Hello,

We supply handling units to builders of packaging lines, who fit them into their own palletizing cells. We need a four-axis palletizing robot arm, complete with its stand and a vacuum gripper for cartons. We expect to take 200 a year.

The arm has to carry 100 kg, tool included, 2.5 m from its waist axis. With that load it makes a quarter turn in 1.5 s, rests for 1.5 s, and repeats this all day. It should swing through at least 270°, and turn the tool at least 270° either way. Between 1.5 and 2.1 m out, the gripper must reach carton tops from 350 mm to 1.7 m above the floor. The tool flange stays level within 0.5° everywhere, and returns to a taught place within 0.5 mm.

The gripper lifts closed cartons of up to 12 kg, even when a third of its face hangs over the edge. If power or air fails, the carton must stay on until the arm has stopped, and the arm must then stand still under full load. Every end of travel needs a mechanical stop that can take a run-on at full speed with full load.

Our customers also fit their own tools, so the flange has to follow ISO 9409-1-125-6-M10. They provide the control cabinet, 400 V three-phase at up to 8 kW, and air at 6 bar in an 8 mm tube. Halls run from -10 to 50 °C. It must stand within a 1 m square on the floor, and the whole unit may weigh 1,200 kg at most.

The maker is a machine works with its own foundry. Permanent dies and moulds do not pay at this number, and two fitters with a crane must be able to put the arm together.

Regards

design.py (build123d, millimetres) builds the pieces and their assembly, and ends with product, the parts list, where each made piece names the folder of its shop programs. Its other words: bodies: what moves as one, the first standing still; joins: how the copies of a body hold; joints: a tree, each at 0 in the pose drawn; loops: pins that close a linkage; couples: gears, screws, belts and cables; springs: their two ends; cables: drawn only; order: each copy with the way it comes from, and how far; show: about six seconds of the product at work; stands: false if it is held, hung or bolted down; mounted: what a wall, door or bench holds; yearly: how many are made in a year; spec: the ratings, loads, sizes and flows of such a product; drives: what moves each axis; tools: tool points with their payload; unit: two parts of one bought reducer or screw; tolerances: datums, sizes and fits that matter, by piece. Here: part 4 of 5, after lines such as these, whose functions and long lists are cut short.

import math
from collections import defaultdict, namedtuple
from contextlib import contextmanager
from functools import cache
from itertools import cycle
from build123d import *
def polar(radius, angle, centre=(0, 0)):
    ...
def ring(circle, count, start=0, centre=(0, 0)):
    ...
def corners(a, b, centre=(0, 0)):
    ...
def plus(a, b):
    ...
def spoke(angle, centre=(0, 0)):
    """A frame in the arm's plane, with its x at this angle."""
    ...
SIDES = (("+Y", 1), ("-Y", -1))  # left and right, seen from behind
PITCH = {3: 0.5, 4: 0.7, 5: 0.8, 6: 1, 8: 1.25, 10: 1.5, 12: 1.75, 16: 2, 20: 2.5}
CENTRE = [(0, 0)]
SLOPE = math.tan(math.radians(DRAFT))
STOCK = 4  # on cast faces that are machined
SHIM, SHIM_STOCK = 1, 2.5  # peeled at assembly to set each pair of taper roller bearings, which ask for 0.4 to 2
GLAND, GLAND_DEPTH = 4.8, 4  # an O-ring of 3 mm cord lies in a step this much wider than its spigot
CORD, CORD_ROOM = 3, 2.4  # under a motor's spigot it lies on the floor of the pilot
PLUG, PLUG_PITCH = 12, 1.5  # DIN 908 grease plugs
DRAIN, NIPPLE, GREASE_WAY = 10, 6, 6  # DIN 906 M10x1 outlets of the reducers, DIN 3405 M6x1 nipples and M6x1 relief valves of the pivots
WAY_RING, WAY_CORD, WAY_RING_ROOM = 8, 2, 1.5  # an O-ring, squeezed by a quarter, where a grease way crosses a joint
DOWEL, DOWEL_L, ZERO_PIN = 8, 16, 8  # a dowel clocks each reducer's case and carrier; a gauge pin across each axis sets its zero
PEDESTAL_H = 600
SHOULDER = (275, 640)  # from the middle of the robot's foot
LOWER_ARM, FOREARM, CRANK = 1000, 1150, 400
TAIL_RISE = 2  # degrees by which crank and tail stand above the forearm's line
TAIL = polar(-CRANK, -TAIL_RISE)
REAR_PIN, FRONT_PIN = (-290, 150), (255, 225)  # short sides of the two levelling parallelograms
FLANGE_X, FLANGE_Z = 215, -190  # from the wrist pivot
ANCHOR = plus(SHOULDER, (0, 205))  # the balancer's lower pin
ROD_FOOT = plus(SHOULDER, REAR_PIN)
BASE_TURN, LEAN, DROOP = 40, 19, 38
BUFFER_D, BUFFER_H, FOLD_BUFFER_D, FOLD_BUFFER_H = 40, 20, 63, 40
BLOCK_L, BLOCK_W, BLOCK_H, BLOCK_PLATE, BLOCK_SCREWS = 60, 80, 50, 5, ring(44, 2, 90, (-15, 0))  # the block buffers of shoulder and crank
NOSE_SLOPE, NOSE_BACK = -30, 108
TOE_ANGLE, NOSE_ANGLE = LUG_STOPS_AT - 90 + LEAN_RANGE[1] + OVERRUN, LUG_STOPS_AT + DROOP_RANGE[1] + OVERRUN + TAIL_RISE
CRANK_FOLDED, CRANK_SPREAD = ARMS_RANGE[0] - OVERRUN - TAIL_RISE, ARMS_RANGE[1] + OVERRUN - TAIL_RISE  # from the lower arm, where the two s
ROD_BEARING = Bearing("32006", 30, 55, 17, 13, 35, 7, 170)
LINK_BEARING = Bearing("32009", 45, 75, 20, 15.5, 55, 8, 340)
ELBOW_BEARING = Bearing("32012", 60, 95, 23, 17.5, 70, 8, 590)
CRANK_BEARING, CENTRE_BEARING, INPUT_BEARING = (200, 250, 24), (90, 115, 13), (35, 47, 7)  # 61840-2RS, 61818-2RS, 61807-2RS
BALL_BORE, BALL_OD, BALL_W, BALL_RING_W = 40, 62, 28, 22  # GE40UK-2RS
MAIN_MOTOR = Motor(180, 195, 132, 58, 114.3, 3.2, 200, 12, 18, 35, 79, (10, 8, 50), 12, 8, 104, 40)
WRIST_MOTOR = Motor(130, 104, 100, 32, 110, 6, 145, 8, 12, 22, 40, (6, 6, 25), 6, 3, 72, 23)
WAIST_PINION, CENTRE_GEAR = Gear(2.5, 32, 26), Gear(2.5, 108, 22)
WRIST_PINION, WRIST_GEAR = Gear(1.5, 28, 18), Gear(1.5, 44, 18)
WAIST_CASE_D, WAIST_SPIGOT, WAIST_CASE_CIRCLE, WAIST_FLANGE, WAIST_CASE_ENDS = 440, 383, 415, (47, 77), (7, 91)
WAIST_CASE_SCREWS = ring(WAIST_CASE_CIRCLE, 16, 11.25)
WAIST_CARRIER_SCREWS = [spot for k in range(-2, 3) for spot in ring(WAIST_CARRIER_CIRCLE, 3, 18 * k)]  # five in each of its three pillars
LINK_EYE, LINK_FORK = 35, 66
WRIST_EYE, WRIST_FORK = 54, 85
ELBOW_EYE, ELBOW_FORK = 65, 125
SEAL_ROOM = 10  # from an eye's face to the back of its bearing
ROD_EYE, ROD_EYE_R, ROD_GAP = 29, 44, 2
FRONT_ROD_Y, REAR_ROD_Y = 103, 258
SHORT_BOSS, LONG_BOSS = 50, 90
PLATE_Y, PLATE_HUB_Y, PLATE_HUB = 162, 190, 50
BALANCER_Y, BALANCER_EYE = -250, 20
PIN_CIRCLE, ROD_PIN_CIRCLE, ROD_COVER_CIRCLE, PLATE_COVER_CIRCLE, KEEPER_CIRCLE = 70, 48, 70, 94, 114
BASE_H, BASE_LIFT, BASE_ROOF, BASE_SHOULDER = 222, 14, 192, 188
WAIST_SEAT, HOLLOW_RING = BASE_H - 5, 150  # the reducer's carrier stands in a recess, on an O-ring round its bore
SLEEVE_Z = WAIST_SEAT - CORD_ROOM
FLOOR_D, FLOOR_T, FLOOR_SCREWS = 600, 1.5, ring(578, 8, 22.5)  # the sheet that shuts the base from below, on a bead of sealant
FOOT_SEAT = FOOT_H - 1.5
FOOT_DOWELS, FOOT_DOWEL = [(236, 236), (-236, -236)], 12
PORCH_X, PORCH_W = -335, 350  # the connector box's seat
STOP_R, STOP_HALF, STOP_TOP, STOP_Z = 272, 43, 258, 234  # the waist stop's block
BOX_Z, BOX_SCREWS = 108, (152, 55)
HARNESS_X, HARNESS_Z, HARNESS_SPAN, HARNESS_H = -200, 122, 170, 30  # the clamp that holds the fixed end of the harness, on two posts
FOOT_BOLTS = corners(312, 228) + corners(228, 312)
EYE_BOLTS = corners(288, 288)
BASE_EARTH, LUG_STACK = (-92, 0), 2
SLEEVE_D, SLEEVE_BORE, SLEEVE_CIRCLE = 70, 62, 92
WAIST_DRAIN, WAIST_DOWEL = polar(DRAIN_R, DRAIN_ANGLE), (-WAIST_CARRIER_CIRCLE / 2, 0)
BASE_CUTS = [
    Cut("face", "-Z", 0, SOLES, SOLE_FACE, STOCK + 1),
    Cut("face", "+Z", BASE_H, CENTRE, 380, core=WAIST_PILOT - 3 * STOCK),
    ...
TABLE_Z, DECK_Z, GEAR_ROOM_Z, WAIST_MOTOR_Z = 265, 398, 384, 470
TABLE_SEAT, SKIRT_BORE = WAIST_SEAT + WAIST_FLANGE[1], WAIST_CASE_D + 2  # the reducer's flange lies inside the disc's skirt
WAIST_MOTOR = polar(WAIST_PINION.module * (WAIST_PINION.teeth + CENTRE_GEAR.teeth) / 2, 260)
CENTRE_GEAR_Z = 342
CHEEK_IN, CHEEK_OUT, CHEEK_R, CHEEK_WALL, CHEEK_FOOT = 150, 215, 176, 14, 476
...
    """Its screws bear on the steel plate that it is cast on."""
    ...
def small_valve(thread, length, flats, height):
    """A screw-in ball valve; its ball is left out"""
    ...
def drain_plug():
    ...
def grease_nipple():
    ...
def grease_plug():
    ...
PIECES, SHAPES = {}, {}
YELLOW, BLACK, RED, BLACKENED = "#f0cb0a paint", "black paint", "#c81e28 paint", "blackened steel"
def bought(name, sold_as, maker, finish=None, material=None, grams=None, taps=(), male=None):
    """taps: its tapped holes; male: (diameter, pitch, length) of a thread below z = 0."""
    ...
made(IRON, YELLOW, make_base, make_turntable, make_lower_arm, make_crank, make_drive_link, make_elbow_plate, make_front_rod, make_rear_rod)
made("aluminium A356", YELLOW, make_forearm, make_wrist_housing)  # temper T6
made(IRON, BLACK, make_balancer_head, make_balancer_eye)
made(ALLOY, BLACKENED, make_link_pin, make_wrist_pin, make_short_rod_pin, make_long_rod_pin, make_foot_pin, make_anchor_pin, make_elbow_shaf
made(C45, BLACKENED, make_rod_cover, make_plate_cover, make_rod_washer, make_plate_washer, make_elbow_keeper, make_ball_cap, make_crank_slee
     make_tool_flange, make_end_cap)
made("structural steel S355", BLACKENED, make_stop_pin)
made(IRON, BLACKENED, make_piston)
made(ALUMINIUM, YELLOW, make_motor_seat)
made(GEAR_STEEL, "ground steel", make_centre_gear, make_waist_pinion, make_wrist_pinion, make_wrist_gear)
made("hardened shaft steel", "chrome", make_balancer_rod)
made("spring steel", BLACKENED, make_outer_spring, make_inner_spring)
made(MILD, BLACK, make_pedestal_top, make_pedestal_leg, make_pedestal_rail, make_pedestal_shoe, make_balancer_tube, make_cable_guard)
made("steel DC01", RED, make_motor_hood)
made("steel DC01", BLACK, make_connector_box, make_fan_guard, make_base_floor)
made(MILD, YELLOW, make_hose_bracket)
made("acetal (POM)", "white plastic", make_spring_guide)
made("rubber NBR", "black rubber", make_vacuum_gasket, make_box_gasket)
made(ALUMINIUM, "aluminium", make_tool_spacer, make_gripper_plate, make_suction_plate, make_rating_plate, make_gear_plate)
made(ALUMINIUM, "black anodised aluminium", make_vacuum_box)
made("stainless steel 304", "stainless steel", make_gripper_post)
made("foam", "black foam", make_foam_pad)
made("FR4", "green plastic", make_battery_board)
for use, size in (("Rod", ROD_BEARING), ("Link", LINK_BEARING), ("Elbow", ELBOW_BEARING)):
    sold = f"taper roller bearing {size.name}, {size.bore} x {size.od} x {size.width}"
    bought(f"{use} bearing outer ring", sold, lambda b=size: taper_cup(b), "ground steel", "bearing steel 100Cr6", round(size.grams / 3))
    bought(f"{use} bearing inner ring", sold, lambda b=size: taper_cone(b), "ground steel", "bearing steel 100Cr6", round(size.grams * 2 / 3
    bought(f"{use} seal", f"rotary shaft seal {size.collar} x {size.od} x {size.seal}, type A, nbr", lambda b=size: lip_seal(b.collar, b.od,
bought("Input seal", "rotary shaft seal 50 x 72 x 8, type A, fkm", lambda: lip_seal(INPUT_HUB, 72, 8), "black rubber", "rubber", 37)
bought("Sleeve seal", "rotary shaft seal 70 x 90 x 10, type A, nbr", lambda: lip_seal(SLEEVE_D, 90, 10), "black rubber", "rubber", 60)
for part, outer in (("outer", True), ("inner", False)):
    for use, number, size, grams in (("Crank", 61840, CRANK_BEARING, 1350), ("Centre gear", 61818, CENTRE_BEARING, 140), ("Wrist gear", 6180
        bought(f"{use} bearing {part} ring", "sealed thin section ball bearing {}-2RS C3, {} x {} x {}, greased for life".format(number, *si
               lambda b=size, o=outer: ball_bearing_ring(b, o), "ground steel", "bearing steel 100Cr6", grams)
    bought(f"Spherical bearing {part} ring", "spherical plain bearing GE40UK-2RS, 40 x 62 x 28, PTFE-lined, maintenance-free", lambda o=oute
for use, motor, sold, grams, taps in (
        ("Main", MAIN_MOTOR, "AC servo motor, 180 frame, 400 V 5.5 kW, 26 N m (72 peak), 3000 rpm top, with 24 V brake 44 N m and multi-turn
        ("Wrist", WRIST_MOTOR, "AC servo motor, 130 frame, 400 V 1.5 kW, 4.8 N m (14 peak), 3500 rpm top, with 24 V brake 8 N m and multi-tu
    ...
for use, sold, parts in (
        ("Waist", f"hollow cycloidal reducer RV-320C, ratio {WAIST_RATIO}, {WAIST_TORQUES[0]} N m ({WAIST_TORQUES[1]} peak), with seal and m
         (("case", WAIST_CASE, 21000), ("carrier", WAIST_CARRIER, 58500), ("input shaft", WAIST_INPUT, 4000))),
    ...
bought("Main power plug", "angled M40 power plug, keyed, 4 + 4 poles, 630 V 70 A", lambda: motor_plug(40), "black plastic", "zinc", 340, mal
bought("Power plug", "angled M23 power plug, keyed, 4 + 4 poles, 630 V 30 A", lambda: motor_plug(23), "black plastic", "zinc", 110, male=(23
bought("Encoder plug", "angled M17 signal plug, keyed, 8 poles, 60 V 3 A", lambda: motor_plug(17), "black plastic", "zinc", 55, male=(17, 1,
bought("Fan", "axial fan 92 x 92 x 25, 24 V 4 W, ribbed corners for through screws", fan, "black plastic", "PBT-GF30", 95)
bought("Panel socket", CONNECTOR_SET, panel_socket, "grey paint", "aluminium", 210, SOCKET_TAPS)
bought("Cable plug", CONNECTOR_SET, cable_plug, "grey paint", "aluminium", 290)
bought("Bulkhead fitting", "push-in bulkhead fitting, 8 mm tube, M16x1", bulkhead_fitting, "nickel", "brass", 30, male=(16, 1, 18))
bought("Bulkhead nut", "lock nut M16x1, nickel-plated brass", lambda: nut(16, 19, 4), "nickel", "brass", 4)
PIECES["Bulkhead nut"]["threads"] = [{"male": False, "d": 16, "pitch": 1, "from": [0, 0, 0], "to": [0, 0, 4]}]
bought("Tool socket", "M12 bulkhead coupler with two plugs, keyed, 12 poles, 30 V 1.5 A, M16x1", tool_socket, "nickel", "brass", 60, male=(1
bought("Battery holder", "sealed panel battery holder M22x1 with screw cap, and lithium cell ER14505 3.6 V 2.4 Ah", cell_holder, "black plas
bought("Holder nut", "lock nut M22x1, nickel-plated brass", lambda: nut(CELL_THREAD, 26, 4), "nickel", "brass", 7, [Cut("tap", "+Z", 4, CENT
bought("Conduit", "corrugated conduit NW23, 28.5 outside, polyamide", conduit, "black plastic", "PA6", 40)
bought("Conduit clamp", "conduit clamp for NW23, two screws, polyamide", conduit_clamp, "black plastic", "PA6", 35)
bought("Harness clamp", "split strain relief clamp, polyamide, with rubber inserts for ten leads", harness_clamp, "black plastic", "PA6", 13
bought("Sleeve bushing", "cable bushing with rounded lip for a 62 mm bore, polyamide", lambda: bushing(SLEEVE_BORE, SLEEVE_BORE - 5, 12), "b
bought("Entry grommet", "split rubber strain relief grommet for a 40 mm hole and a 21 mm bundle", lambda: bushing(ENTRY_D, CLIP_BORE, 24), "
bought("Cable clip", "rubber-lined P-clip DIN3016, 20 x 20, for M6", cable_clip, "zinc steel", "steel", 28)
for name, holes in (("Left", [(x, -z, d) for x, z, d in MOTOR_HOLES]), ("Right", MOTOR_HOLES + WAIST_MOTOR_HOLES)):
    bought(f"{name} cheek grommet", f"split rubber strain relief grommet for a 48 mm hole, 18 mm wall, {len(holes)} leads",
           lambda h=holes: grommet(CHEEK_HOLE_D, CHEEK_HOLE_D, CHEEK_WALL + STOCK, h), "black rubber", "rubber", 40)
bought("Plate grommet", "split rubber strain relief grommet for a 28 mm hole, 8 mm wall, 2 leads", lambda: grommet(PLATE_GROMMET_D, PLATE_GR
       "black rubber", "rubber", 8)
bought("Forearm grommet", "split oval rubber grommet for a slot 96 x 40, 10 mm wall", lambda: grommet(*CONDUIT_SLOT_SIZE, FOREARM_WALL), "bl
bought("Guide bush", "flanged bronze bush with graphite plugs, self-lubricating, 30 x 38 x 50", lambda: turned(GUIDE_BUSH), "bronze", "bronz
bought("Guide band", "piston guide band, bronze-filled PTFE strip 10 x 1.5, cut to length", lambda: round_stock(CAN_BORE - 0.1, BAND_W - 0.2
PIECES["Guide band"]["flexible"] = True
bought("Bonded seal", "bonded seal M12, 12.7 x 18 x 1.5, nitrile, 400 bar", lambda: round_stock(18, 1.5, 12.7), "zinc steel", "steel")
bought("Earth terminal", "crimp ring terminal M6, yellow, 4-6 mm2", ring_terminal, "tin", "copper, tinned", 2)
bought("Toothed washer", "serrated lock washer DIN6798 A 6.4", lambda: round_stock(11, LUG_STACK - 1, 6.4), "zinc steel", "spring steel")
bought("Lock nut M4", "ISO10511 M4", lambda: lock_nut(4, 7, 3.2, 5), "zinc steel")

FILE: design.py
bought("Lock nut M6", "ISO7040 M6", lambda: lock_nut(6, 10, 5.2, 7), "zinc steel")
bought("Ejector", "compact vacuum ejector, flange mounted, 8 mm push-in inlet, 6 bar, -85 kPa, 140 l/min, with normally open 24 V supply valve, blow-off valve, non-return valve and vacuum switch",
       ejector, "aluminium", "aluminium", 260)
bought("Eye bolt", "eye bolt DIN580 M16, 700 kg, steel C15E, zinc-plated", eye_bolt, "zinc steel", "forged steel C15E", 273, male=(16, 2, 27))
bought("Stop buffer", "polyurethane stop buffer 40 x 20, stud M8 x 14", lambda: buffer(BUFFER_D, BUFFER_H, 8), "black rubber", "rubber", 55, male=(8, 1.25, 14))
bought("Fold buffer", "polyurethane stop buffer 63 x 40, stud M10 x 14", lambda: buffer(FOLD_BUFFER_D, FOLD_BUFFER_H, 10), "black rubber", "rubber", 210, male=(10, 1.5, 14))
bought("Block buffer", "polyurethane block buffer 80 x 60 x 50, 92 Shore A, on a steel plate, for two M8", block_buffer, "black rubber", "rubber", 420)
bought("Relief valve", "grease relief valve M6x1, opens at 0.1 to 0.35 bar", lambda: small_valve(NIPPLE, 6, 7, 5), "zinc steel", "steel", 2, male=(NIPPLE, 1, 6))
bought("Check valve", "vacuum check valve M5, ball type without bypass, shuts at 15 l/min", lambda: small_valve(VALVE_THREAD, VALVE_L, 8, VALVE_H), "aluminium", "aluminium", 2,
       male=(VALVE_THREAD, PITCH[VALVE_THREAD], VALVE_L))
bought(f"O-ring {WAY_RING}", f"ORING {WAY_RING}x{WAY_CORD}", lambda: o_ring(WAY_RING, WAY_CORD))
bought("Drain plug", "taper screw plug DIN906 M10x1", drain_plug, BLACKENED, "steel", 4, male=(DRAIN, 1, 8))
bought("Grease nipple", "flush grease nipple DIN3405 A M6x1", grease_nipple, "zinc steel", "steel", 2, male=(NIPPLE, 1, 6))
bought("Grease plug", "screw plug DIN908 M12x1.5, with captive seal", grease_plug, BLACKENED, "steel", 13, male=(PLUG, PLUG_PITCH, 12))
bought("Main shaft washer", "shaft end washer 13 x 42 x 8", lambda: round_stock(42, MAIN_MOTOR.washer, 13), "zinc steel", "steel", 79)
bought("Wrist shaft washer", "shaft end washer 6.4 x 28 x 3", lambda: round_stock(WRIST_WASHER_D, WRIST_MOTOR.washer, 6.4), "zinc steel", "steel", 14)
bought("Foot stud, thread lock", "ROD M20x110", lambda: stud(20, 110), BLACKENED)
bought("Foot washer", "ISO7089 M20", lambda: round_stock(37, 3, 21), BLACKENED)
bought("Foot nut, thread lock", "ISO4032 M20", lambda: nut(20, 30, 18), BLACKENED)
bought("Eye stud, thread lock", "ROD M16x55", lambda: stud(16, 55))  # class 10.9
bought("Tool dowel", "ISO2338 10x20", lambda: round_stock(10, 20))
bought("Joint dowel", f"ISO2338 {DOWEL}x{DOWEL_L}", lambda: turned(Turned(steps(0, (DOWEL, DOWEL_L)))))
bought("Foot dowel", f"ISO2338 {FOOT_DOWEL}x50", lambda: turned(Turned(steps(0, (FOOT_DOWEL, 50)))))
bought("Board standoff", "STANDOFF M3x8", lambda: spun([(1.5, 0), (2.1, 0), (2.1, 8), (1.5, 8)]))


@cache
def shape(name):
    return SHAPES[name]()


# ================================================================ where each copy sits, in the order of assembly
PLACES, BODIES, JOINS, ORDER = defaultdict(list), defaultdict(list), [], [[]]
FLIP = Rot(180, 0, 0)
PLUG_TURNS = {"waist": (-20, -35), "shoulder": (-90, 0), "crank": (-90, 180), "flange": (-40, -30)}  # where the outlets point


def lift(z):
    return Pos(0, 0, z)


def spot_of(frame, place=(0, 0, 0)):
    return [round(v, 4) for v in (frame * Pos(*place)).position]


def way_of(frame, way=(0, 0, 1)):
    return [round(v, 6) for v in (frame * Pos(*way)).position - frame.position]


def step(copies, way, travel):
    """One step of the order; each copy is (piece, body, place)."""
    names = []
    for piece, body, place in copies:
        PLACES[piece].append(place)
        names.append(f"{piece}-{len(PLACES[piece])}")
        BODIES[body].append(names[-1])
    ORDER[-1].append({"put": names, "from": way, "travel": travel} if ORDER[-1] else {"put": names})
    return names


def put(piece, body, *places, way=(0, 0, 1), travel=60, **joins):
    """Copies that come from `way` of their own frame; press=..., weld=... name what they are joined to."""
    names = step([(piece, body, place) for place in places], way_of(places[0], way), travel)
    JOINS.extend([name, other, kind] for kind, others in joins.items() for name in names for other in ([others] if isinstance(others, str) else others))
    return names[0]


@contextmanager
def bench(name, way, travel):
    """What is built aside, and then comes in from `way`."""
    ORDER.append([])
    yield
    built = ORDER.pop()
    ORDER[-1] += [{"group": name, "steps": built}, {"put": ["@" + name], "from": list(way), "travel": travel}]


def screws(size, length, body, face, spots=CENTRE, standard="ISO4762", finish="zinc steel", locked=True):
    """Screws whose heads bear on z = 0 of `face`."""
    name = f"{dict(ISO4762='Cap', ISO7380='Button', ISO10642='Countersunk')[standard]} screw M{size}x{length}" + ", thread lock" * locked
    bought(name, f"{standard} M{size}x{length}", lambda: screw(standard, size, length), finish)
    put(name, body, *[face * Pos(*spot) for spot in spots], travel=length + 5)


def cap_screws(body, face, spots, length=16):
    screws(5, length, body, face, spots, "ISO7380")


def seal_ring(spigot, housing, body, face):
    """An O-ring, squeezed by a fifth in the step at the mouth of a bore."""
    bore = round(spigot)
    bought(f"O-ring {bore}", f"ORING {bore}x3", lambda: o_ring(bore))
    put(f"O-ring {bore}", body, face * lift(-GLAND_DEPTH / 2), travel=20, press=housing)


def shim(bore, d, body, face, travel=40):
    name = f"Shim {bore}x{d}"
    bought(name, f"laminated peel shim {bore} x {d} x {SHIM} as peeled, from {SHIM_STOCK} in layers of 0.05", lambda: round_stock(d, SHIM, bore), "bright steel", "steel")
    put(name, body, face, travel=travel)


def way_ring(housing, body, face):
    put(f"O-ring {WAY_RING}", body, face * lift(-WAY_RING_ROOM / 2), travel=20, press=housing)


def clip(body, face, **way):
    put("Cable clip", body, face, **way)
    screws(6, 16, body, face * lift(2))


def earth_lug(face, body="base", way=(0, 0, 1), travel=20):
    """A ring terminal on a toothed washer, which bites through the paint."""
    put("Toothed washer", body, face, travel=20)
    put("Earth terminal", body, face * lift(LUG_STACK - 1), way=way, travel=travel)


def earth_screw(body, face, **way):
    earth_lug(face, body, **way)
    screws(6, 16, body, face * lift(LUG_STACK), locked=False)


def grease_plugs(body, frame, plugs):
    for way, level, spot, _ in plugs:
        put("Grease plug", body, frame * facing(way, level, spot), travel=25)


def fill_ports(body, frame, cuts):
    """The drain plugs of one piece, and the nipple and relief valve of each of its eyes."""
    fittings = cycle(("Grease nipple", "Relief valve"))
    for cut in cuts:
        if cut.kind == "tap" and cut.pitch == 1:
            put("Drain plug" if cut.d == DRAIN else next(fittings), body, frame * cut.turn * facing(cut.way, cut.level, cut.spots[0]), travel=15)


def dowel(piece, body, form):
    """Pressed into the last copy of that piece."""
    cut = next(cut for cut in form.cuts if cut.kind == "dowel")
    put("Joint dowel", body, PLACES[piece][-1] * facing(cut.way, cut.level, cut.spots[0]) * lift(-DOWEL_L / 2), travel=15, press=f"{piece}-{len(PLACES[piece])}")


def bearing(name, seat, outer_body, inner_body, place, travel=60):
    outer, inner = step([(f"{name} outer ring", outer_body, place), (f"{name} inner ring", inner_body, place)], way_of(place), travel)
    if seat:
        JOINS.append([outer, seat, "press"])
    return inner


def bearing_pair(use, size, eye, body, pin_body, middle, half, sealed=(1, -1)):
    """Two taper roller bearings, and seals on the given sides, in an eye whose axis is z of `middle`. Gives the inner rings."""
    rings = []
    for side, frame in ((1, middle), (-1, middle * FLIP)):
        rings.append(bearing(f"{use} bearing", eye, body, pin_body, frame * lift(half - SEAL_ROOM - size.width)))
        if side in sealed:
            put(f"{use} seal", body, frame * lift(half) * FLIP, way=(0, 0, -1), travel=20, press=eye)
    return rings


def pin_fork(pin, body, middle, eye, fork):
    """A headed pin slides in from the right; the cap from the left is drawn tight on the shim, and clamps the cones."""
    put(pin, body, middle, travel=2 * fork + 20)
    cap_screws(body, middle * lift(fork + CAP_T), ring(PIN_CIRCLE, 6))
    cap = middle * FLIP * lift(eye - SEAL_ROOM)
    shim(32, 38, body, cap * lift(PIN_TIP_L))
    put("Pivot cap", body, cap)
    screws(8, 40, body, cap * lift(CAP_L - 9), ring(CAP_CIRCLE, 3))


def close_eye(washer, cover, body, pin_body, face, circle, length=25):
    """The shim and washer that preload the bearings on an overhung pin, and the cover over them."""
    shim(11, 28, pin_body, face * lift(-SEAL_ROOM - SHIM))
    put(washer, pin_body, face * lift(-SEAL_ROOM), travel=30)
    screws(10, length, pin_body, face * lift(WASHER_T - SEAL_ROOM), standard="ISO10642")
    put(cover, body, face, travel=20)
    cap_screws(body, face * lift(CAP_T), ring(circle, 6))

def pin_boss(pin, body, middle, boss_w):
    put(pin, body, middle, travel=boss_w + 60)
    cap_screws(body, middle * lift(ROD_EYE + ROD_GAP + boss_w + CAP_T), ring(ROD_PIN_CIRCLE, 4, 45))


def servo(joint, use, motor, seat, body, face, gear, turn=0, hood_turn=0):
    """A motor with its keyed gear, on its O-ring; the main ones get a hood with a fan."""
    rotor, shaft = f"{joint} rotor", face * Rot(0, 0, turn)
    seal_ring(motor.spigot - 2 * CORD + 1, seat, body, face * lift((GLAND_DEPTH - CORD_ROOM) / 2 - motor.spigot_h))
    with bench(f"{joint} motor", way_of(face), 200):
        step([*((f"{use} motor {part}", body, face) for part in ("housing", "stator", "brake", "encoder")), (f"{use} motor rotor", rotor, shaft)], None, 0)
        for plug, socket, angle in zip(("Main power plug" if motor is MAIN_MOTOR else "Power plug", "Encoder plug"), socket_threads(motor), PLUG_TURNS[joint]):
            put(plug, body, face * facing(socket.way, socket.level, socket.spots[0]) * Rot(0, 0, angle))
        put(f"{use} key", rotor, shaft * key_place(motor), travel=12)
        put(gear, rotor, shaft, way=(0, 0, -1), travel=100)
        floor = shaft * lift(INPUT_FLOOR if "input" in gear else -motor.shaft_l - 1 - motor.washer) * FLIP
        if "pinion" in gear:
            put(f"{use} shaft washer", rotor, floor * lift(-motor.washer))
        else:
            put("Bonded seal", rotor, floor)
            floor *= lift(1.5)
        screws(motor.end_screw, 30 if motor is MAIN_MOTOR else 20, rotor, floor)
    screws(motor.screw, 40 if motor is MAIN_MOTOR else 25, body, face * lift(motor.flange), ring(motor.circle, 4, 45))
    if motor is MAIN_MOTOR:
        face *= Rot(0, 0, hood_turn)
        hood = face * facing("-Y", HOOD_TOP, (0, HOOD_MID))
        with bench(f"{joint} hood", way_of(face, (0, 1, 0)), 110):
            put("Motor hood", body, hood)
            put("Fan", body, hood * lift(HOOD_T), travel=120)
            screws(4, 35, body, hood * FLIP, FAN_SCREWS, "ISO7380", locked=False)
            put("Fan guard", body, hood * lift(HOOD_T + FAN_T), travel=120)
            put("Lock nut M4", body, *[hood * Pos(*spot, 2 * HOOD_T + FAN_T) for spot in FAN_SCREWS], travel=20)
        for cut in HOOD_TAPS:
            for spot in cut.spots:
                cap_screws(body, face * facing(cut.way, cut.level, spot) * lift(HOOD_T), CENTRE, 10)


def link_frame(pivot, angle=0, y=0):
    return Pos(pivot[0], y, PEDESTAL_H + pivot[1]) * Rot(0, -angle, 0)


WRIST, CRANK_PIN = polar(FOREARM, -DROOP, ELBOW), polar(-CRANK, -DROOP - TAIL_RISE, SHOULDER)
BALANCER_LEAN = math.degrees(math.asin((ELBOW[0] - ANCHOR[0]) / BALANCER_L))
AT_FLOOR, AT_TABLE = Rot(0, 0, BASE_TURN), lift(PEDESTAL_H)
AT_BASE = AT_TABLE * AT_FLOOR
AT_ARM, AT_CRANK, AT_LINK = link_frame(SHOULDER, 90 - LEAN), link_frame(SHOULDER, -DROOP - TAIL_RISE), link_frame(CRANK_PIN, 90 - LEAN)
AT_FOREARM, AT_PLATE, AT_WRIST = link_frame(ELBOW, -DROOP), link_frame(ELBOW), link_frame(WRIST)
AT_REAR_ROD, AT_FRONT_ROD = link_frame(ROD_FOOT, 90 - LEAN, REAR_ROD_Y), link_frame(plus(ELBOW, FRONT_PIN), -DROOP, FRONT_ROD_Y)
AT_CAN, AT_EYE = link_frame(ELBOW, -BALANCER_LEAN, BALANCER_Y), link_frame(ANCHOR, -BALANCER_LEAN, BALANCER_Y)
AT_TOOL = AT_WRIST * Pos(FLANGE_X, 0, FLANGE_Z)
AT_BOX = AT_BASE * facing("+X", PORCH_X - BOX_SEAL - BOX_DEPTH, (0, BOX_Z))
AT_BASE_EARTH, AT_BOX_EARTH = AT_BASE * facing("-Z", BASE_ROOF, BASE_EARTH) * Rot(0, 0, 180), AT_BOX * Pos(*BOX_EARTH, BOX_T) * Rot(0, 0, 180)
AT_BOARD = AT_BOX * Pos(*BOARD_AT, 8)
AT_CLIP, AT_ARM_CLIP = AT_TABLE * Pos(*CLIP_POST, CLIP_Z), AT_ARM * Pos(*ARM_CLIP, ARM_CLIP_Z)
AT_UPPER_CLIP, AT_HUB_CLIP = AT_ARM * UPPER_CLIP, AT_FOREARM * facing("-Z", HUB_PAD_Z, HUB_CLIP) * Rot(0, 0, -90)
AT_TABLE_EARTH, AT_ARM_EARTH = AT_TABLE * Pos(*TABLE_EARTH, CLIP_Z), AT_ARM * Pos(*ARM_EARTH, ARM_CLIP_Z) * Rot(0, 0, 205)
AT_UPPER_EARTH, AT_HUB_EARTH = AT_ARM * UPPER_EARTH, AT_FOREARM * facing("-Z", HUB_PAD_Z, HUB_EARTH) * Rot(0, 0, -90)
AT_WRIST_CLIP = AT_WRIST * facing("+Y", WRIST_SIDE_Y - BRACKET_T, GUARD_CLIP) * Rot(0, 0, 180)
AT_HARNESS = AT_BASE * Pos(HARNESS_X, 0, HARNESS_Z)
AT_CONDUIT = AT_FOREARM * spoke(CLAMP_SLOPE, CLAMPS[0]) * Pos(0, CLAMP_Y - CLAMP_H, 0)
AT_WAIST_MOTOR = AT_TABLE * Pos(*WAIST_MOTOR, WAIST_MOTOR_Z)  # its sockets look out to the right, and its hood to the rear
AT_SHOULDER_MOTOR = AT_TABLE * facing("-Y", -CHEEK_OUT - MOTOR_SEAT_H, SHOULDER)
AT_CRANK_MOTOR = AT_TABLE * facing("+Y", CHEEK_OUT + MOTOR_SEAT_H, SHOULDER) * Rot(0, 0, 180)
AT_WRIST_MOTOR = AT_WRIST * Pos(*WRIST_MOTOR_AT, WRIST_MOTOR_Z) * Rot(0, 0, -90)
AT_HOSE_EYE = AT_WRIST * Pos(HOSE_ARM[0] + HOSE_EYE[0], WRIST_SIDE_Y - 2 * BRACKET_T - HOSE_EYE[1], HOSE_ARM[2] + 2 * BRACKET_T)
AT_TOOL_EYE = AT_HOSE_EYE * Pos(TOOL_EYE[0] - HOSE_EYE[0], 0, 0)
AT_PLATE_GROMMET = AT_TOOL * Pos(*PLATE_GROMMET, -SPACER_L - GRIPPER_PLATE_T / 2)
AT_VACUUM_BOX = AT_TOOL * lift(-SPACER_L - GRIPPER_PLATE_T - POST_L - VACUUM_BOX_H)
LEFT, RIGHT = facing("+Y", 0), facing("-Y", 0)


def build_pedestal():
    quarters = [AT_FLOOR * Rot(0, 0, 90 * k) for k in range(4)]
    top = put("Pedestal top", "base", AT_BASE * lift(-PEDESTAL_SEAT))
    legs = [put("Pedestal leg", "base", q * Pos(LEG_AT, LEG_AT, SHOE_T), way=(0, 0, -1), weld=top) for q in quarters]  # MAG fillet welds
    for k, q in enumerate(quarters):
        for z, others in ((PEDESTAL_H - PEDESTAL_SEAT - TUBE / 2, [top]), (LOW_RAIL_Z, [])):
            put("Pedestal rail", "base", q * facing("+Y", -RAIL_L / 2, (LEG_AT, z)), way=(1, 0, 0), travel=130, weld=[legs[k], legs[k - 1], *others])
    for q, leg in zip(quarters, legs):
        put("Pedestal shoe", "base", q * Pos(LEG_AT, LEG_AT), way=(0, 0, -1), weld=leg)
    put("Foot stud, thread lock", "base", *[AT_BASE * Pos(*spot, 110 - PEDESTAL_SEAT) for spot in FOOT_BOLTS])


def build_waist():
    reducer, mesh = AT_TABLE * lift(WAIST_SEAT), Rot(0, 0, math.degrees(math.atan2(WAIST_MOTOR[1], WAIST_MOTOR[0])))
    with bench("waist", (0, 0, 1), 150):
        put("Turntable", "turntable", AT_TABLE)
        seal_ring(WAIST_SPIGOT, "Turntable-1", "turntable", AT_TABLE * facing("-Z", TABLE_SEAT))
        with bench("waist reducer", (0, 0, -1), 160):
            step([("Waist reducer case", "turntable", reducer), ("Waist reducer carrier", "base", reducer * AT_FLOOR), ("Waist reducer input shaft", "waist input", reducer * mesh)], None, 0)
            dowel("Waist reducer case", "turntable", WAIST_CASE)
            dowel("Waist reducer carrier", "base", WAIST_CARRIER)
            gear = AT_TABLE * lift(CENTRE_GEAR_Z) * mesh
            put("Centre gear", "waist input", gear)
            screws(6, 20, "waist input", gear * lift(CENTRE_GEAR_WEB), ring(CENTRE_GEAR_CIRCLE, 8))
            JOINS.append([bearing("Centre gear bearing", None, "turntable", "waist input", gear * lift(CENTRE_GEAR_HUB)), "Centre gear-1", "press"])
        screws(12, 50, "turntable", reducer * facing("-Z", WAIST_FLANGE[0]), WAIST_CASE_SCREWS)
        stop = AT_TABLE * facing("-Z", STOP_PIN_Z, (STOP_R, 0))
        put("Stop pin", "turntable", stop)
        screws(12, 45, "turntable", AT_TABLE * Pos(STOP_R, 0, STOP_BOSS_TOP), ring(STOP_CIRCLE, 4, 45))
        with bench("base", (0, 0, -1), 220):
            put("Base", "base", AT_BASE)
            seal_ring(SLEEVE_D, "Base-1", "base", AT_BASE * lift(SLEEVE_Z))
            put("Cable sleeve", "base", AT_BASE * lift(SLEEVE_Z))
            screws(6, 16, "base", AT_BASE * lift(SLEEVE_Z + 5), ring(SLEEVE_CIRCLE, 4, 45))
            seal_ring(HOLLOW_RING, "Base-1", "base", AT_BASE * lift(WAIST_SEAT + (GLAND_DEPTH - CORD_ROOM) / 2))
            for way, z in (("-Z", CABLE_SLEEVE.inside[0][1]), ("+Z", CABLE_SLEEVE.inside[-1][1])):
                put("Sleeve bushing", "base", AT_BASE * facing(way, SLEEVE_Z + z), travel=25, press="Cable sleeve-1")
            put("Harness clamp", "base", AT_HARNESS, way=(0, 0, -1), travel=140)
            screws(6, 45, "base", AT_HARNESS * facing("-Z", -HARNESS_H), ring(HARNESS_SPAN, 2, 90))
            fill_ports("base", AT_BASE, BASE_CUTS)
            way_ring("Base-1", "base", AT_BASE * Pos(*WAIST_DRAIN, WAIST_SEAT))
            earth_screw("base", AT_BASE_EARTH)
            for way, side in SIDES:
                put("Stop buffer", "base", AT_BASE * facing(way, side * STOP_HALF, (-STOP_R, STOP_Z)), travel=25)
        screws(16, 50, "base", AT_BASE * facing("-Z", BASE_ROOF), WAIST_CARRIER_SCREWS)
        put("Base floor", "base", AT_BASE * facing("-Z", BASE_LIFT), travel=30)
        cap_screws("base", AT_BASE * facing("-Z", BASE_LIFT - FLOOR_T), FLOOR_SCREWS, 10)
        put("Sleeve seal", "turntable", AT_TABLE * facing("-Z", DECK_Z - 1.5), way=(0, 0, -1), travel=30, press="Turntable-1")
        for x, y in EYE_BOLTS:
            put("Eye bolt", "base", AT_BASE * Pos(x, y, FOOT_SEAT) * Rot(0, 0, -45 if x == y else 45), travel=170)
    put("Foot dowel", "base", *[AT_BASE * Pos(*spot, 1 - PEDESTAL_SEAT) for spot in FOOT_DOWELS], press="Base-1")
    for spot in FOOT_BOLTS:
        put("Foot washer", "base", AT_BASE * Pos(*spot, FOOT_SEAT), travel=180)
        put("Foot nut, thread lock", "base", AT_BASE * Pos(*spot, FOOT_SEAT + 3), travel=180)
    put("Fold buffer", "turntable", *[AT_TABLE * Pos(*spot, BUFFER_Z) for spot in DECK_BUFFERS], travel=25)
    for seat in BLOCK_SEATS:
        put("Block buffer", "turntable", AT_TABLE * seat, travel=25)
        screws(8, 20, "turntable", AT_TABLE * seat * lift(BLOCK_PLATE), BLOCK_SCREWS)
    grease_plugs("turntable", AT_TABLE, TABLE_PLUGS)
    clip("turntable", AT_CLIP)
    earth_screw("turntable", AT_TABLE_EARTH)
    for name, (way, side) in zip(("Left", "Right"), SIDES):
        put(f"{name} cheek grommet", "turntable", AT_TABLE * facing(way, side * (CHEEK_OUT + (STOCK - CHEEK_WALL) / 2), CHEEK_HOLE), travel=30, snap="Turntable-1")
    put("Rating plate", "turntable", AT_TABLE * facing("+Y", CHEEK_OUT + STOCK, RATING_PLATE_AT), travel=20, glue="Turntable-1")
    servo("waist", "Main", MAIN_MOTOR, "Turntable-1", "turntable", AT_WAIST_MOTOR, "Waist pinion", mesh.orientation.Z + 180 + 180 / WAIST_PINION.teeth, 90)


def build_shoulder():
    with bench("lower arm and crank", way_of(AT_ARM, (1, 0, 0)), 420):
        put("Lower arm", "lower arm", AT_ARM)
        put("Fold buffer", "lower arm", AT_ARM * spoke(CRANK_FOLDED) * Pos(FOLD_R, 0, FOLD_SEAT), travel=120)
        clip("lower arm", AT_ARM_CLIP, way=(0, 0.2, 1), travel=160)  # through the middle of the fork
        clip("lower arm", AT_UPPER_CLIP, way=way_of(UPPER_CLIP.inverse(), (1, 0.12, 0)), travel=540)  # down the arm from its fork
        earth_screw("lower arm", AT_ARM_EARTH, way=way_of(AT_ARM_EARTH.inverse() * AT_ARM, (1, 0, 0.08)), travel=840)
        earth_screw("lower arm", AT_UPPER_EARTH)
        fill_ports("lower arm", AT_ARM, LOWER_ARM_CUTS)
        with bench("crank", way_of(AT_ARM, (-1, 0, 1)), 220):
            put("Crank", "crank", AT_CRANK)
            for r, y in NOSE_BUFFERS:
                put("Stop buffer", "crank", AT_CRANK * spoke(NOSE_ANGLE + NOSE_SLOPE) * Pos(r, y, NOSE_BACK - SLOPE * abs(y)), travel=20)
            fill_ports("crank", AT_CRANK, CRANK_CUTS)
        with bench("crank sleeve", (0, 1, 0), 110):
            sleeve = put("Crank sleeve", "crank", AT_CRANK * LEFT)
            JOINS.append([bearing("Crank bearing", None, "lower arm", "crank", AT_ARM * facing("-Y", CRANK_BEARING_Y + CRANK_BEARING[2]), 90), sleeve, "press"])
            dowel("Crank sleeve", "crank", CRANK_SLEEVE)
        screws(16, 60, "crank", AT_CRANK * LEFT * lift(SLEEVE_SCREW_Y), ring(CARRIER_CIRCLE, 8, 22.5))
    for joint, body, link, side, motor in (("shoulder", "lower arm", AT_ARM, RIGHT, AT_SHOULDER_MOTOR), ("crank", "crank", AT_CRANK, LEFT, AT_CRANK_MOTOR)):
        seat, carrier = motor * lift(-MOTOR_SEAT_H), link * side * lift(ARM_HUB)
        with bench(f"{joint} reducer", way_of(motor), 130):
            step([("Shoulder reducer case", "turntable", motor * lift(-MOTOR_FACE)), ("Shoulder reducer carrier", body, carrier)], None, 0)
            dowel("Shoulder reducer case", "turntable", SHOULDER_CASE)
            dowel("Shoulder reducer carrier", body, SHOULDER_CARRIER)
        screws(16, 100, body, carrier * lift(CARRIER_HEADS), ring(CARRIER_CIRCLE, 8))  # class 12.9, they grip 12 kN m; flange sealant on the face
        with bench(f"{joint} motor seat", way_of(motor), 60):
            name = put("Motor seat", "turntable", seat)
            seal_ring(CASE_SPIGOT, name, "turntable", seat * FLIP)
            put("Input seal", "turntable", motor * lift(-10.5) * FLIP, way=(0, 0, -1), travel=30, press=name)
            grease_plugs("turntable", seat, SEAT_PLUGS)
        screws(10, 65, "turntable", seat * lift(MOTOR_SEAT_FLANGE), ring(CASE_CIRCLE, CASE_SCREWS, 11.25), finish=YELLOW)  # 50 N m on aluminium: they grip 9 kN m
        servo(joint, "Main", MAIN_MOTOR, name, "turntable", motor, "Shoulder reducer input gear")


def build_elbow():
    with bench("forearm", way_of(AT_ARM, (1, 0, 0)), 260):
        put("Forearm", "forearm", AT_FOREARM)
        bearing_pair("Elbow", ELBOW_BEARING, "Forearm-1", "forearm", "lower arm", AT_FOREARM * LEFT, ELBOW_EYE)
        bearing_pair("Link", LINK_BEARING, "Forearm-1", "forearm", "wrist", AT_WRIST * LEFT, WRIST_EYE)
        put("Forearm grommet", "forearm", AT_FOREARM * facing("-Y", CONDUIT_SLOT_Y, CONDUIT_SLOT), travel=30, snap="Forearm-1")
        put("Entry grommet", "forearm", AT_FOREARM * CONDUIT_ENTRY, travel=40, press="Forearm-1")
        fill_ports("forearm", AT_FOREARM, FOREARM_CUTS)
        clip("forearm", AT_HUB_CLIP)
        earth_screw("forearm", AT_HUB_EARTH)
        clamps = []
        for spot in CLAMPS:
            clamp = AT_FOREARM * facing("-Y", CLAMP_Y, spot) * Rot(0, 0, CLAMP_SLOPE)
            clamps.append(put("Conduit clamp", "forearm", clamp))
            screws(6, 16, "forearm", clamp * lift(CLAMP_EAR), ring(CLAMP_SPAN, 2, 90))
        put("Conduit", "forearm", AT_CONDUIT * facing("+X", 0), travel=300, clamp=clamps)
    shaft = AT_ARM * Pos(LOWER_ARM, 0, 0) * LEFT
    put("Elbow shaft", "lower arm", shaft, travel=420)
    put("Elbow keeper", "lower arm", shaft * lift(ELBOW_FORK + KEEPER_BITE), travel=120)
    screws(8, 25, "lower arm", shaft * lift(ELBOW_FORK + KEEPER_BITE + KEEPER_T), ring(KEEPER_CIRCLE, 6), "ISO10642")
    shim(BALL_BORE, 56, "lower arm", shaft * FLIP * lift(ELBOW_BACK - SHIM), 230)
    put("Elbow sleeve", "lower arm", shaft * FLIP * lift(ELBOW_BACK), travel=230)
    forks = (("crank", AT_CRANK * Pos(-CRANK, 0, 0) * RIGHT), ("forearm", AT_FOREARM * facing("-Y", 0, TAIL)))
    with bench("drive link", way_of(AT_CRANK, (-1, 0, 0)), 160):
        put("Drive link", "drive link", AT_LINK)
        for body, middle in forks:
            bearing_pair("Link", LINK_BEARING, "Drive link-1", "drive link", body, middle, LINK_EYE)
        fill_ports("drive link", AT_LINK, LINK_CUTS)
    for body, middle in forks:
        pin_fork("Link pin", body, middle, LINK_EYE, LINK_FORK)

def build_wrist():
    output, mesh = AT_WRIST * Pos(FLANGE_X, 0, OUTPUT_Z), Rot(0, 0, -90)
    with bench("wrist", (1, 0, 0), 150):
        put("Wrist housing", "wrist", AT_WRIST)
        with bench("wrist input", (0, 0, -1), 90):
            gear = output * mesh * lift(WRIST_GEAR_Z)
            put("Wrist reducer input shaft", "flange input", output * mesh)
            put("Wrist key", "flange input", output * mesh * WRIST_INPUT_KEY, travel=12)
            put("Wrist gear", "flange input", gear)
            put("Wrist shaft washer", "flange input", output * lift(WRIST_INPUT_TOP + 1))
            screws(6, 20, "flange input", output * lift(WRIST_INPUT_TOP + 4))
            for way, z in zip(("-Z", "+Z"), WRIST_GEAR_SHOULDERS):
                JOINS.append([bearing("Wrist gear bearing", None, "wrist", "flange input", gear * facing(way, z)), "Wrist gear-1", "press"])
        put("Gear plate", "wrist", AT_WRIST * Pos(*FLANGE_AXIS, GEAR_PLATE_Z), way=(0, 0, -1), press="Wrist housing-1")
        seal_ring(WRIST_SPIGOT, "Wrist housing-1", "wrist", output * facing("-Z", WRIST_CASE_H))
        with bench("wrist reducer", (0, 0, -1), 80):
            step([("Wrist reducer case", "wrist", output), ("Wrist reducer carrier", "flange", output)], None, 0)
            dowel("Wrist reducer case", "wrist", WRIST_CASE)
            dowel("Wrist reducer carrier", "flange", WRIST_CARRIER)
        screws(8, 45, "wrist", output * facing("-Z", WRIST_HEADS), ring(WRIST_CASE_CIRCLE, 8, 22.5))
        with bench("tool flange", (0, 0, -1), 60):
            way_ring(put("Tool flange", "flange", AT_TOOL), "flange", AT_TOOL * Pos(*OUTPUT_OUTLET, TOOL_FLANGE_T))
        screws(8, 20, "flange", AT_TOOL * facing("-Z", 9), ring(OUTPUT_CIRCLE, 6, -15))
        servo("flange", "Wrist", WRIST_MOTOR, "Wrist housing-1", "wrist", AT_WRIST_MOTOR, "Wrist pinion", 180 + 180 / WRIST_PINION.teeth)
        grease_plugs("wrist", AT_WRIST, WRIST_PLUGS)
        fill_ports("flange", AT_TOOL, TOOL_FLANGE.cuts)
    pin_fork("Wrist pin", "wrist", AT_WRIST * RIGHT, WRIST_EYE, WRIST_FORK)
    side = AT_WRIST * facing("-Y", WRIST_SIDE_Y)
    put("Hose bracket", "wrist", side)
    put("Bulkhead fitting", "wrist", AT_HOSE_EYE)
    put("Bulkhead nut", "wrist", AT_HOSE_EYE * lift(-BRACKET_T) * FLIP)
    put("Tool socket", "wrist", AT_TOOL_EYE)
    put("Bulkhead nut", "wrist", AT_TOOL_EYE * lift(-BRACKET_T) * FLIP)
    with bench("cable guard", way_of(side), 60):
        put("Cable guard", "wrist", side * lift(BRACKET_T))
        screws(6, 20, "wrist", side * lift(2 * BRACKET_T), [GUARD_CLIP])
        put("Cable clip", "wrist", AT_WRIST_CLIP)
        put("Lock nut M6", "wrist", AT_WRIST_CLIP * lift(2), travel=20)
    screws(8, 25, "wrist", side * lift(2 * BRACKET_T), GUARD_SCREWS, "ISO7380")


def build_levelling():
    rear_top, rear_foot = AT_PLATE * facing("-Y", REAR_ROD_Y, REAR_PIN), AT_TABLE * facing("-Y", REAR_ROD_Y, ROD_FOOT)
    front_top, horn = AT_PLATE * facing("+Y", FRONT_ROD_Y, FRONT_PIN), AT_WRIST * facing("-Y", FRONT_ROD_Y, FRONT_PIN)
    hub = AT_PLATE * LEFT * lift(PLATE_HUB_Y)
    with bench("elbow plate", (0, 1, 0), 120):
        put("Elbow plate", "elbow plate", AT_PLATE)
        JOINS.extend([name, "Elbow shaft-1", "press"] for name in bearing_pair("Link", LINK_BEARING, "Elbow plate-1", "elbow plate", "lower arm", hub, PLATE_HUB, [-1]))
        pin_boss("Long rod pin", "elbow plate", rear_top, LONG_BOSS)
        fill_ports("elbow plate", AT_PLATE, PLATE_CUTS)
    close_eye("Plate washer", "Plate cover", "elbow plate", "lower arm", hub * lift(PLATE_HUB), PLATE_COVER_CIRCLE)

    put("Foot pin", "turntable", rear_foot, way=(0, 0, -1))
    with bench("rear rod", (0, 1, 0), 80):
        put("Rear rod", "rear rod", AT_REAR_ROD)
        fill_ports("rear rod", AT_REAR_ROD, REAR_ROD_CUTS)
        for pin, body, middle in (("Foot pin-1", "turntable", rear_foot), ("Long rod pin-1", "elbow plate", rear_top)):
            JOINS.extend([name, pin, "press"] for name in bearing_pair("Rod", ROD_BEARING, "Rear rod-1", "rear rod", body, middle, ROD_EYE, [1]))
    close_eye("Rod washer", "Rod cover", "rear rod", "turntable", AT_REAR_ROD * facing("+Y", ROD_EYE), ROD_COVER_CIRCLE, 120)
    close_eye("Rod washer", "Rod cover", "rear rod", "elbow plate", AT_REAR_ROD * facing("+Y", ROD_EYE, (LOWER_ARM, 0)), ROD_COVER_CIRCLE)

    ends = (("elbow plate", front_top), ("wrist", horn))
    with bench("front rod", way_of(AT_FRONT_ROD), 120):
        put("Front rod", "front rod", AT_FRONT_ROD)
        fill_ports("front rod", AT_FRONT_ROD, FRONT_ROD_CUTS)
        for body, middle in ends:
            bearing_pair("Rod", ROD_BEARING, "Front rod-1", "front rod", body, middle, ROD_EYE, [1])
    for body, middle in ends:  # each pin slides through its boss and its cones, which the end washer then clamps against its shoulder
        pin_boss("Short rod pin", body, middle, SHORT_BOSS)
    close_eye("Rod washer", "Rod cover", "front rod", "elbow plate", AT_FRONT_ROD * facing("-Y", -ROD_EYE), ROD_COVER_CIRCLE)
    close_eye("Rod washer", "Rod cover", "front rod", "wrist", AT_FRONT_ROD * facing("+Y", ROD_EYE, (FOREARM, 0)), ROD_COVER_CIRCLE)


def build_balancer():
    can, rod, end = "balancer can", "balancer rod", AT_CAN * lift(CAN_TOP - CAN_L)
    piston, circle = AT_EYE * lift(EYE_NECK + ROD_L), ring(CAN_CIRCLE, CAN_SCREWS, 22.5)
    put("Anchor pin", "turntable", AT_TABLE * facing("-Y", -CHEEK_OUT, ANCHOR))
    with bench("balancer", (0, -1, 0), 70):
        put("End cap", can, end)
        put("Guide bush", can, end * lift(-END_CAP_T), way=(0, 0, -1), travel=70, press="End cap-1")
        with bench("balancer rod", way_of(AT_EYE, (0, 0, -1)), 560):  # the rod is held in soft jaws while its eye is tightened
            put("Balancer rod", rod, AT_EYE * lift(EYE_NECK))
            put("Eye stud, thread lock", rod, AT_EYE * lift(EYE_NECK + 27), way=(0, 0, -1))
            put("Balancer eye", rod, AT_EYE, way=(0, 0, -1))
        put("Inner spring", can, AT_CAN * lift(SPRING_FOOT), travel=500)
        put("Outer spring", can, AT_CAN * lift(SPRING_FOOT), travel=500)
        with bench("piston", way_of(piston), 280):
            put("Piston", rod, piston)
            put("Guide band", rod, piston * lift(BAND_Z + 0.1))
            ORDER[-1][-1] = {"put": ["Guide band-1"], "in_place": "wound"}  # the strip is laid round its groove
            put("Spring guide", rod, piston * lift(GUIDE_TOP - GUIDE_L), way=(0, 0, -1))
            screws(5, 55, rod, piston * lift(PISTON_T), GUIDE_SCREWS)
        screws(16, 45, rod, piston * lift(PISTON_T))
        put("Balancer tube", can, end, travel=560)
        screws(6, 25, can, end * facing("-Z", -END_CAP_T), circle)
        put("Balancer head", can, AT_CAN)
        screws(6, 25, can, AT_CAN * lift(CAN_TOP + 12), circle)
        bearing("Spherical bearing", "Balancer head-1", can, "lower arm", AT_CAN * RIGHT)
        bearing("Spherical bearing", "Balancer eye-1", rod, "turntable", AT_EYE * RIGHT)
    for body, frame in (("lower arm", AT_CAN), ("turntable", AT_EYE)):
        cap = frame * RIGHT * lift(BALL_W / 2)
        put("Ball cap", body, cap, travel=30)
        screws(12, 30 if body == "lower arm" else 110, body, cap * lift(BALL_CAP_FLOOR))


def build_connector_box():
    outside = AT_BOX * FLIP
    put("Box gasket", "base", AT_BASE * facing("-X", PORCH_X, (0, BOX_Z)), travel=40)
    with bench("connector box", way_of(outside), 60):
        box = put("Connector box", "base", AT_BOX)
        put("Board standoff", "base", *[AT_BOX * Pos(*plus(BOARD_AT, hole)) for hole in BOARD_HOLES], way=(0, 0, -1), travel=15, press=box)
        put("Battery board", "base", AT_BOARD)
        screws(3, 6, "base", AT_BOARD * lift(BOARD[2]), BOARD_HOLES)
        screws(6, 16, "base", AT_BOX * Pos(*BOX_EARTH) * FLIP, locked=False)
        earth_lug(AT_BOX_EARTH)
        put("Lock nut M6", "base", AT_BOX_EARTH * lift(LUG_STACK), travel=20)
        for at in SOCKETS:  # the hood's latch is left out, so socket and plug go on as one
            step([("Panel socket", "base", AT_BOX * facing("-Z", 0, at)), ("Cable plug", "base", AT_BOX * facing("-Z", -SOCKET_H, at))], way_of(outside), 25)
        cap_screws("base", AT_BOX * lift(BOX_T), [spot for at in SOCKETS for spot in corners(*SOCKET_SCREWS, at)], 10)
        put("Bulkhead fitting", "base", AT_BOX * Pos(*AIR_INLET) * FLIP, travel=30)
        put("Bulkhead nut", "base", AT_BOX * Pos(*AIR_INLET, BOX_T))
        put("Battery holder", "base", AT_BOX * Pos(*CELL_AT) * FLIP, travel=70)  # the cell is changed from outside, with the box shut
        put("Holder nut", "base", AT_BOX * Pos(*CELL_AT, BOX_T), travel=70)
    cap_screws("base", AT_BOX * facing("-Z", BOX_DEPTH - BOX_T), corners(*BOX_SCREWS), 10)


def build_gripper():
    below, plate = dict(way=(0, 0, -1), travel=40), AT_TOOL * lift(-SPACER_L - GRIPPER_PLATE_T)
    put("Tool dowel", "flange", AT_TOOL * Pos(*TOOL_DOWEL[0], -9), press="Tool flange-1", **below)
    put("Tool spacer", "flange", AT_TOOL, **below)
    screws(10, 30, "flange", AT_TOOL * facing("-Z", -SPACER_FLANGE), ring(TOOL_CIRCLE, 6, 30))
    put("Gripper plate", "flange", plate, **below)
    screws(8, 20, "flange", plate * FLIP, ring(SPACER_CIRCLE, 4, 45))
    put("Plate grommet", "flange", AT_PLATE_GROMMET, travel=20, snap="Gripper plate-1")
    with bench("vacuum head", (0, 0, -1), 60):
        put("Vacuum box", "flange", AT_VACUUM_BOX)
        put("Gripper post", "flange", *[AT_VACUUM_BOX * Pos(*spot, VACUUM_BOX_H) for spot in POSTS])
        screws(6, 20, "flange", AT_VACUUM_BOX * facing("-Z", POST_FLOOR), POSTS)
        seal_ring(EJECTOR_SPIGOT, "Vacuum box-1", "flange", AT_VACUUM_BOX * lift(VACUUM_BOX_H))
        put("Ejector", "flange", AT_VACUUM_BOX * lift(VACUUM_BOX_H))
        cap_screws("flange", AT_VACUUM_BOX * lift(VACUUM_BOX_H + 3), EJECTOR_SCREWS, 10)
        put("Vacuum gasket", "flange", AT_VACUUM_BOX * lift(GASKET_DEPTH - VACUUM_GASKET.thickness), **below)
        with bench("suction plate", (0, 0, -1), 40):
            put("Suction plate", "flange", AT_VACUUM_BOX * lift(-SUCTION_T))
            put("Check valve", "flange", *[AT_VACUUM_BOX * Pos(*spot) for spot in SUCTION_HOLES], travel=15)
        screws(5, 35, "flange", AT_VACUUM_BOX * lift(VACUUM_BOX_H - PAD_HEAD_DEPTH), PAD_SCREWS)
        put("Foam pad", "flange", AT_VACUUM_BOX * lift(-SUCTION_T - FOAM_T), glue="Suction plate-1", **below)
    screws(6, 20, "flange", plate * lift(GRIPPER_PLATE_T), POSTS)


build_pedestal()
build_waist()
build_shoulder()
build_elbow()
build_wrist()
build_levelling()
build_balancer()
build_connector_box()
build_gripper()


# ================================================================ cables and hoses
LEAD_STARTS = {**{lead: AT_BOX * Pos(*plus(SOCKETS[0], (x, 0)), 10) for lead, x in zip(POWER_LEADS, (-29, -11, 23, 6))},
               **{lead: AT_BOARD * Pos(*outlet, BOARD[2]) for lead, outlet in zip(ENCODER_LEADS, BOARD_OUTLETS)},
               TOOL_LEAD: AT_BOX * Pos(*plus(SOCKETS[1], (24, 0)), 10), AIR_LEAD: AT_BOX * Pos(*AIR_INLET, 18)}
SLEEVE_LAY = 20  # radius on which the leads stand in the waist's sleeve
BUNDLE = {POWER_LEADS[3]: polar(5.1, 0), ENCODER_LEADS[3]: polar(6.6, 108), AIR_LEAD: polar(6.6, 183), TOOL_LEAD: polar(7.1, 258)}  # the wrist's leads, side by side
ELBOW_BOW = [(712, 30, -18, 1, 0, 0), (846, -58, 10, 1, -0.05, 0.4)]  # the bow that gives the cables their length for the elbow


def via(body, frame, *stations):
    """Points of a cable that move with one body; each is x, y, z and the direction there."""
    return [[body, spot_of(frame, s[:3]), way_of(frame, Vector(s[3:]).normalized())] for s in stations]


def cable(d, *legs, finish="black rubber"):
    return {"d": d, "finish": finish, "through": [station for leg in legs for station in leg]}


def into_plug(plug, copy, body="turntable"):
    return via(body, PLACES[plug][copy], (*plug_outlet(PIECES[plug]["threads"][0]["d"]), -1, 0, 0))


def through(body, frame, half):
    """Straight through a clamp, along x."""
    return via(body, frame, (-half, 0, 0, 1, 0, 0), (half, 0, 0, 1, 0, 0))

def up_the_waist(lead):
    """Through the base's clamp and up the sleeve. It twists over 600 mm or more to its next grip: 270 degrees a metre, in cable that bears 360"""
    x, y = polar(SLEEVE_LAY, lead.sleeve)
    return [*via("base", LEAD_STARTS[lead], (0, 0, 0, 0, 0, 1)), *through("base", AT_HARNESS * Pos(0, lead.row, -HARNESS_H / 2), 14),
            *via("base", AT_TABLE, (x, y, BASE_ROOF - 10, 0, 0, 1)), *via("turntable", AT_TABLE, (x, y, DECK_Z + 5, 0, 0, 1))]


def through_cheek(lead, side, hole):
    """Over the deck, under the stop beam and out of a cheek, by its hole in the grommet."""
    (x, y), (hole_x, hole_z) = polar(SLEEVE_LAY, lead.sleeve), plus(CHEEK_HOLE, hole)
    lane = side * (100 - 1.6 * hole[0] + 0.9 * hole[1])
    return [*up_the_waist(lead), *via("turntable", AT_TABLE, (x + 38, y + side * 42, DECK_Z + 56, 1, side, -0.15), (BEAM_X - 26, lane, DECK_Z + 16, 1, 0.1 * side, -0.25),
                                      (hole_x, side * (CHEEK_OUT - 25), hole_z, 0, side, 0), (hole_x, side * (CHEEK_OUT + STOCK + 2), hole_z, 0, side, 0))]


def over_the_shoulder(y, z):
    """Under the stop beam, up between its buffers, and through the gap in the lower arm's ledge."""
    lane = CLIP_POST[1] - CLIP_REACH + y
    return [*via("turntable", AT_TABLE, (BEAM_X - 8, lane, DECK_Z + 16 + z, 1, 0, 0), (SHOULDER[0] - 12 - z, lane, 475, 0.1, 0, 1), (SHOULDER[0] - 5 - z, lane, 560, 0.05, 0, 1)),
            *via("lower arm", AT_ARM, (200, lane - 4, z - 36, 1, 0, -0.15))]


def to_the_wrist(lead):
    """Over the shoulder's axis, inside both arms, through the conduit and in a loop under the wrist pivot. Two clips hold them off the lower arm's walls.
    From the upper one they bow freely to a clip close under the elbow's axis, and stay clear of the window."""
    y, z = BUNDLE[lead]
    aside = Pos(0, y, z)
    return [*up_the_waist(lead),
            *via("turntable", AT_TABLE * Pos(-z / 2, y, z), (22, -22, DECK_Z + 44, 2, -1.4, 0)),
            *through("turntable", AT_CLIP * Pos(0, *CLIP_AXIS) * aside, 11), *over_the_shoulder(y, z),
            *through("lower arm", AT_ARM_CLIP * Pos(0, *CLIP_AXIS) * aside, 11),
            *through("lower arm", AT_UPPER_CLIP * Pos(0, *CLIP_AXIS) * Rot(90, 0, 0) * aside, 11),
            *via("lower arm", AT_ARM * aside, *ELBOW_BOW),
            *through("forearm", AT_HUB_CLIP * Pos(0, *CLIP_AXIS) * FLIP * aside, 11),
            *via("forearm", AT_FOREARM * aside, (44, 56, -96, 1, 0, 0.1), (136, 14, -44, 0.6, -0.45, 0.8)),
            *via("forearm", AT_FOREARM * CONDUIT_ENTRY * Pos(z, y, 0), (0, 0, 6, 0, 0, -1), (0, 0, -26, 0, 0, -1)),
            *via("forearm", AT_FOREARM * aside, (200, 0, 112, 1, 0, 0), (420, 0, 94, 1, 0, 0), (CONDUIT_SLOT[0], CONDUIT_SLOT_Y, CONDUIT_SLOT[1], 1, -0.8, 0)),
            *via("forearm", AT_CONDUIT * aside, *((x, 0, 0, 1, 0, 0) for x in CONDUIT_RUN)),
            *via("forearm", AT_FOREARM * aside, (985, -88, 12, 1, -0.1, -1)),
            *via("wrist", AT_WRIST * aside, (-30, -110, -92, 1, 0, -0.2)),
            *through("wrist", AT_WRIST * Pos(GUARD_CLIP[0], WRIST_SIDE_Y - BRACKET_T + CLIP_AXIS[1], GUARD_CLIP[1] - CLIP_REACH) * aside, 11)]


def to_the_gripper(eye, start, hole, end):
    """A loose loop of 735 mm or more that is gripped on top of the gripper's plate: a full turn either way winds it round the spacer's neck, clear of the posts, and takes 680."""
    x = hole[0]
    return [*via("wrist", eye, (0, 0, -start, 0, 0, -1)),
            *via("wrist", AT_HOSE_EYE * Pos(x, 0, -x), (-50, 20, -220, 0, 0.1, -1), (16, 40, -440, 0.1, 0.3, -1), (-40, 105, -485, -1, 0.8, 0.8)),
            *via("flange", AT_PLATE_GROMMET, (48, -4, 50 + x, -1, 0.1, 0), (x, 0, 7, 0, 0, -1), (x, 0, -7, 0, 0, -1)),
            *via("flange", AT_VACUUM_BOX * lift(VACUUM_BOX_H), (*end, -1, 0, 0))]


def fan_lead(face, hood_turn=0):
    """Round the motor's flange to its power plug."""
    side = -1 if hood_turn else 1
    far_corner = [] if hood_turn else [(78, 96, 6, 1, -0.1, 0), (96, 74, 6, 0, -1, 0)]
    return cable(4, via("turntable", face * Rot(0, 0, hood_turn), (0, 130, HOOD_MID - FAN_SIZE / 2, 0, 0, -1), (side * 45, 102, 6, side, -0.1, 0)),
                 via("turntable", face, *far_corner, (side * 96, -74, 6, 0, -1, 0), (side * 70, -98, 12, -side, 0, 0.4), (side * 54, -104, 110, 0, 0, 1),
                     (side * 23, -104, 0.78 * MAIN_MOTOR.length, -side, 0, 0)))


def trunk(d, start, reach, finish="black rubber"):
    """From the connector box down to the floor, on its way to the cabinet."""
    x, y, z = (AT_BASE.inverse() * start).position
    return cable(d, via("base", start, (0, 0, 0, 0, 0, 1)), via("base", AT_BASE, (min(x, -470), reach, z - 170, 0, 0, -1), (-480, reach, 130 - PEDESTAL_H, 0, 0, -1),
                                                               (-600, reach, d / 2 - PEDESTAL_H, -1, 0, 0)), finish=finish)


CABLES = [
    cable(15, through_cheek(POWER_LEADS[0], -1, WAIST_MOTOR_HOLES[0]), via("turntable", AT_TABLE, (203, -288, 456, -1, -0.1, 0.8), (112, -288, 555, -1, 0, 1)), into_plug("Main power plug", 0)),
    cable(8, through_cheek(ENCODER_LEADS[0], -1, WAIST_MOTOR_HOLES[1]), via("turntable", AT_TABLE, (215, -260, 460, -1, 0, 1), (112, -280, 580, -1, -0.2, 1.3)), into_plug("Encoder plug", 0)),
    *(lead for axis, side in ((1, -1), (2, 1)) for lead in (
        cable(15, through_cheek(POWER_LEADS[axis], side, MOTOR_HOLES[0]), into_plug("Main power plug", axis)),
        cable(8, through_cheek(ENCODER_LEADS[axis], side, MOTOR_HOLES[1]), via("turntable", AT_TABLE, (312, side * 380, 500, 1, 3 * side, 1), (348, side * 478, 536, 0, side, 0.3)),
              into_plug("Encoder plug", axis)))),
    cable(11, to_the_wrist(POWER_LEADS[3]), via("wrist", AT_WRIST, (124, -102, -28, 0, 0, 1)), into_plug("Power plug", 0, "wrist")),
    cable(8, to_the_wrist(ENCODER_LEADS[3]), via("wrist", AT_WRIST, (126, -114, -20, 0.15, 0, 1)), into_plug("Encoder plug", 3, "wrist")),
    fan_lead(AT_WAIST_MOTOR, 90), fan_lead(AT_SHOULDER_MOTOR), fan_lead(AT_CRANK_MOTOR),
    cable(7, via("base", AT_BOX, (*SOCKETS[1], 10, 0, 0, 1), (0, -8, 62, 2, 1, 0)), via("base", AT_BOARD, (*BOARD_INLET, BOARD[2], 0, 0, -1))),
    cable(3, via("base", AT_BOX, (*CELL_AT, CELL_HOLDER_L, 0, 0, 1), (112, 5, CELL_HOLDER_L + 22, 0, 1, 0)), via("base", AT_BOARD, (*BOARD_CELL, BOARD[2], 0, 0, -1))),
    # earth leads of 4 mm2 from the power socket to the box and to the base
    cable(4, via("base", AT_BOX * Pos(*SOCKETS[0]), (36, -11, 10, 0, 0, 1), (52, -50, 44, 0, -1, 0)), via("base", AT_BOX_EARTH, (*LUG_END, -1, 0, 0)), finish="#9cc23a plastic"),
    cable(4, via("base", AT_BOX * Pos(*SOCKETS[0]), (36, 11, 10, 0, 0, 1)), via("base", AT_BASE, (-170, 0, 154, 1, 0, 0.1)), via("base", AT_BASE_EARTH, (*LUG_END, -1, 0, 0)), finish="#9cc23a plastic"),
    # flexible earth straps of 4 mm2 across the shoulder's and the elbow's bearings
    cable(4, via("turntable", AT_TABLE_EARTH, (*LUG_END, 1, 0, 0)), over_the_shoulder(11, 8), via("lower arm", AT_ARM_EARTH, (*LUG_END, -1, 0, 0)), finish="#9cc23a plastic"),
    cable(4, via("lower arm", AT_UPPER_EARTH, (*LUG_END, 1, 0, 0)), via("lower arm", AT_ARM, (818, 34, -14, 0.5, 0.4, -1), (856, 60, -14, 0.6, 0.1, 1)),
          via("forearm", AT_HUB_EARTH, (*LUG_END, -1, 0, 0)), finish="#9cc23a plastic"),
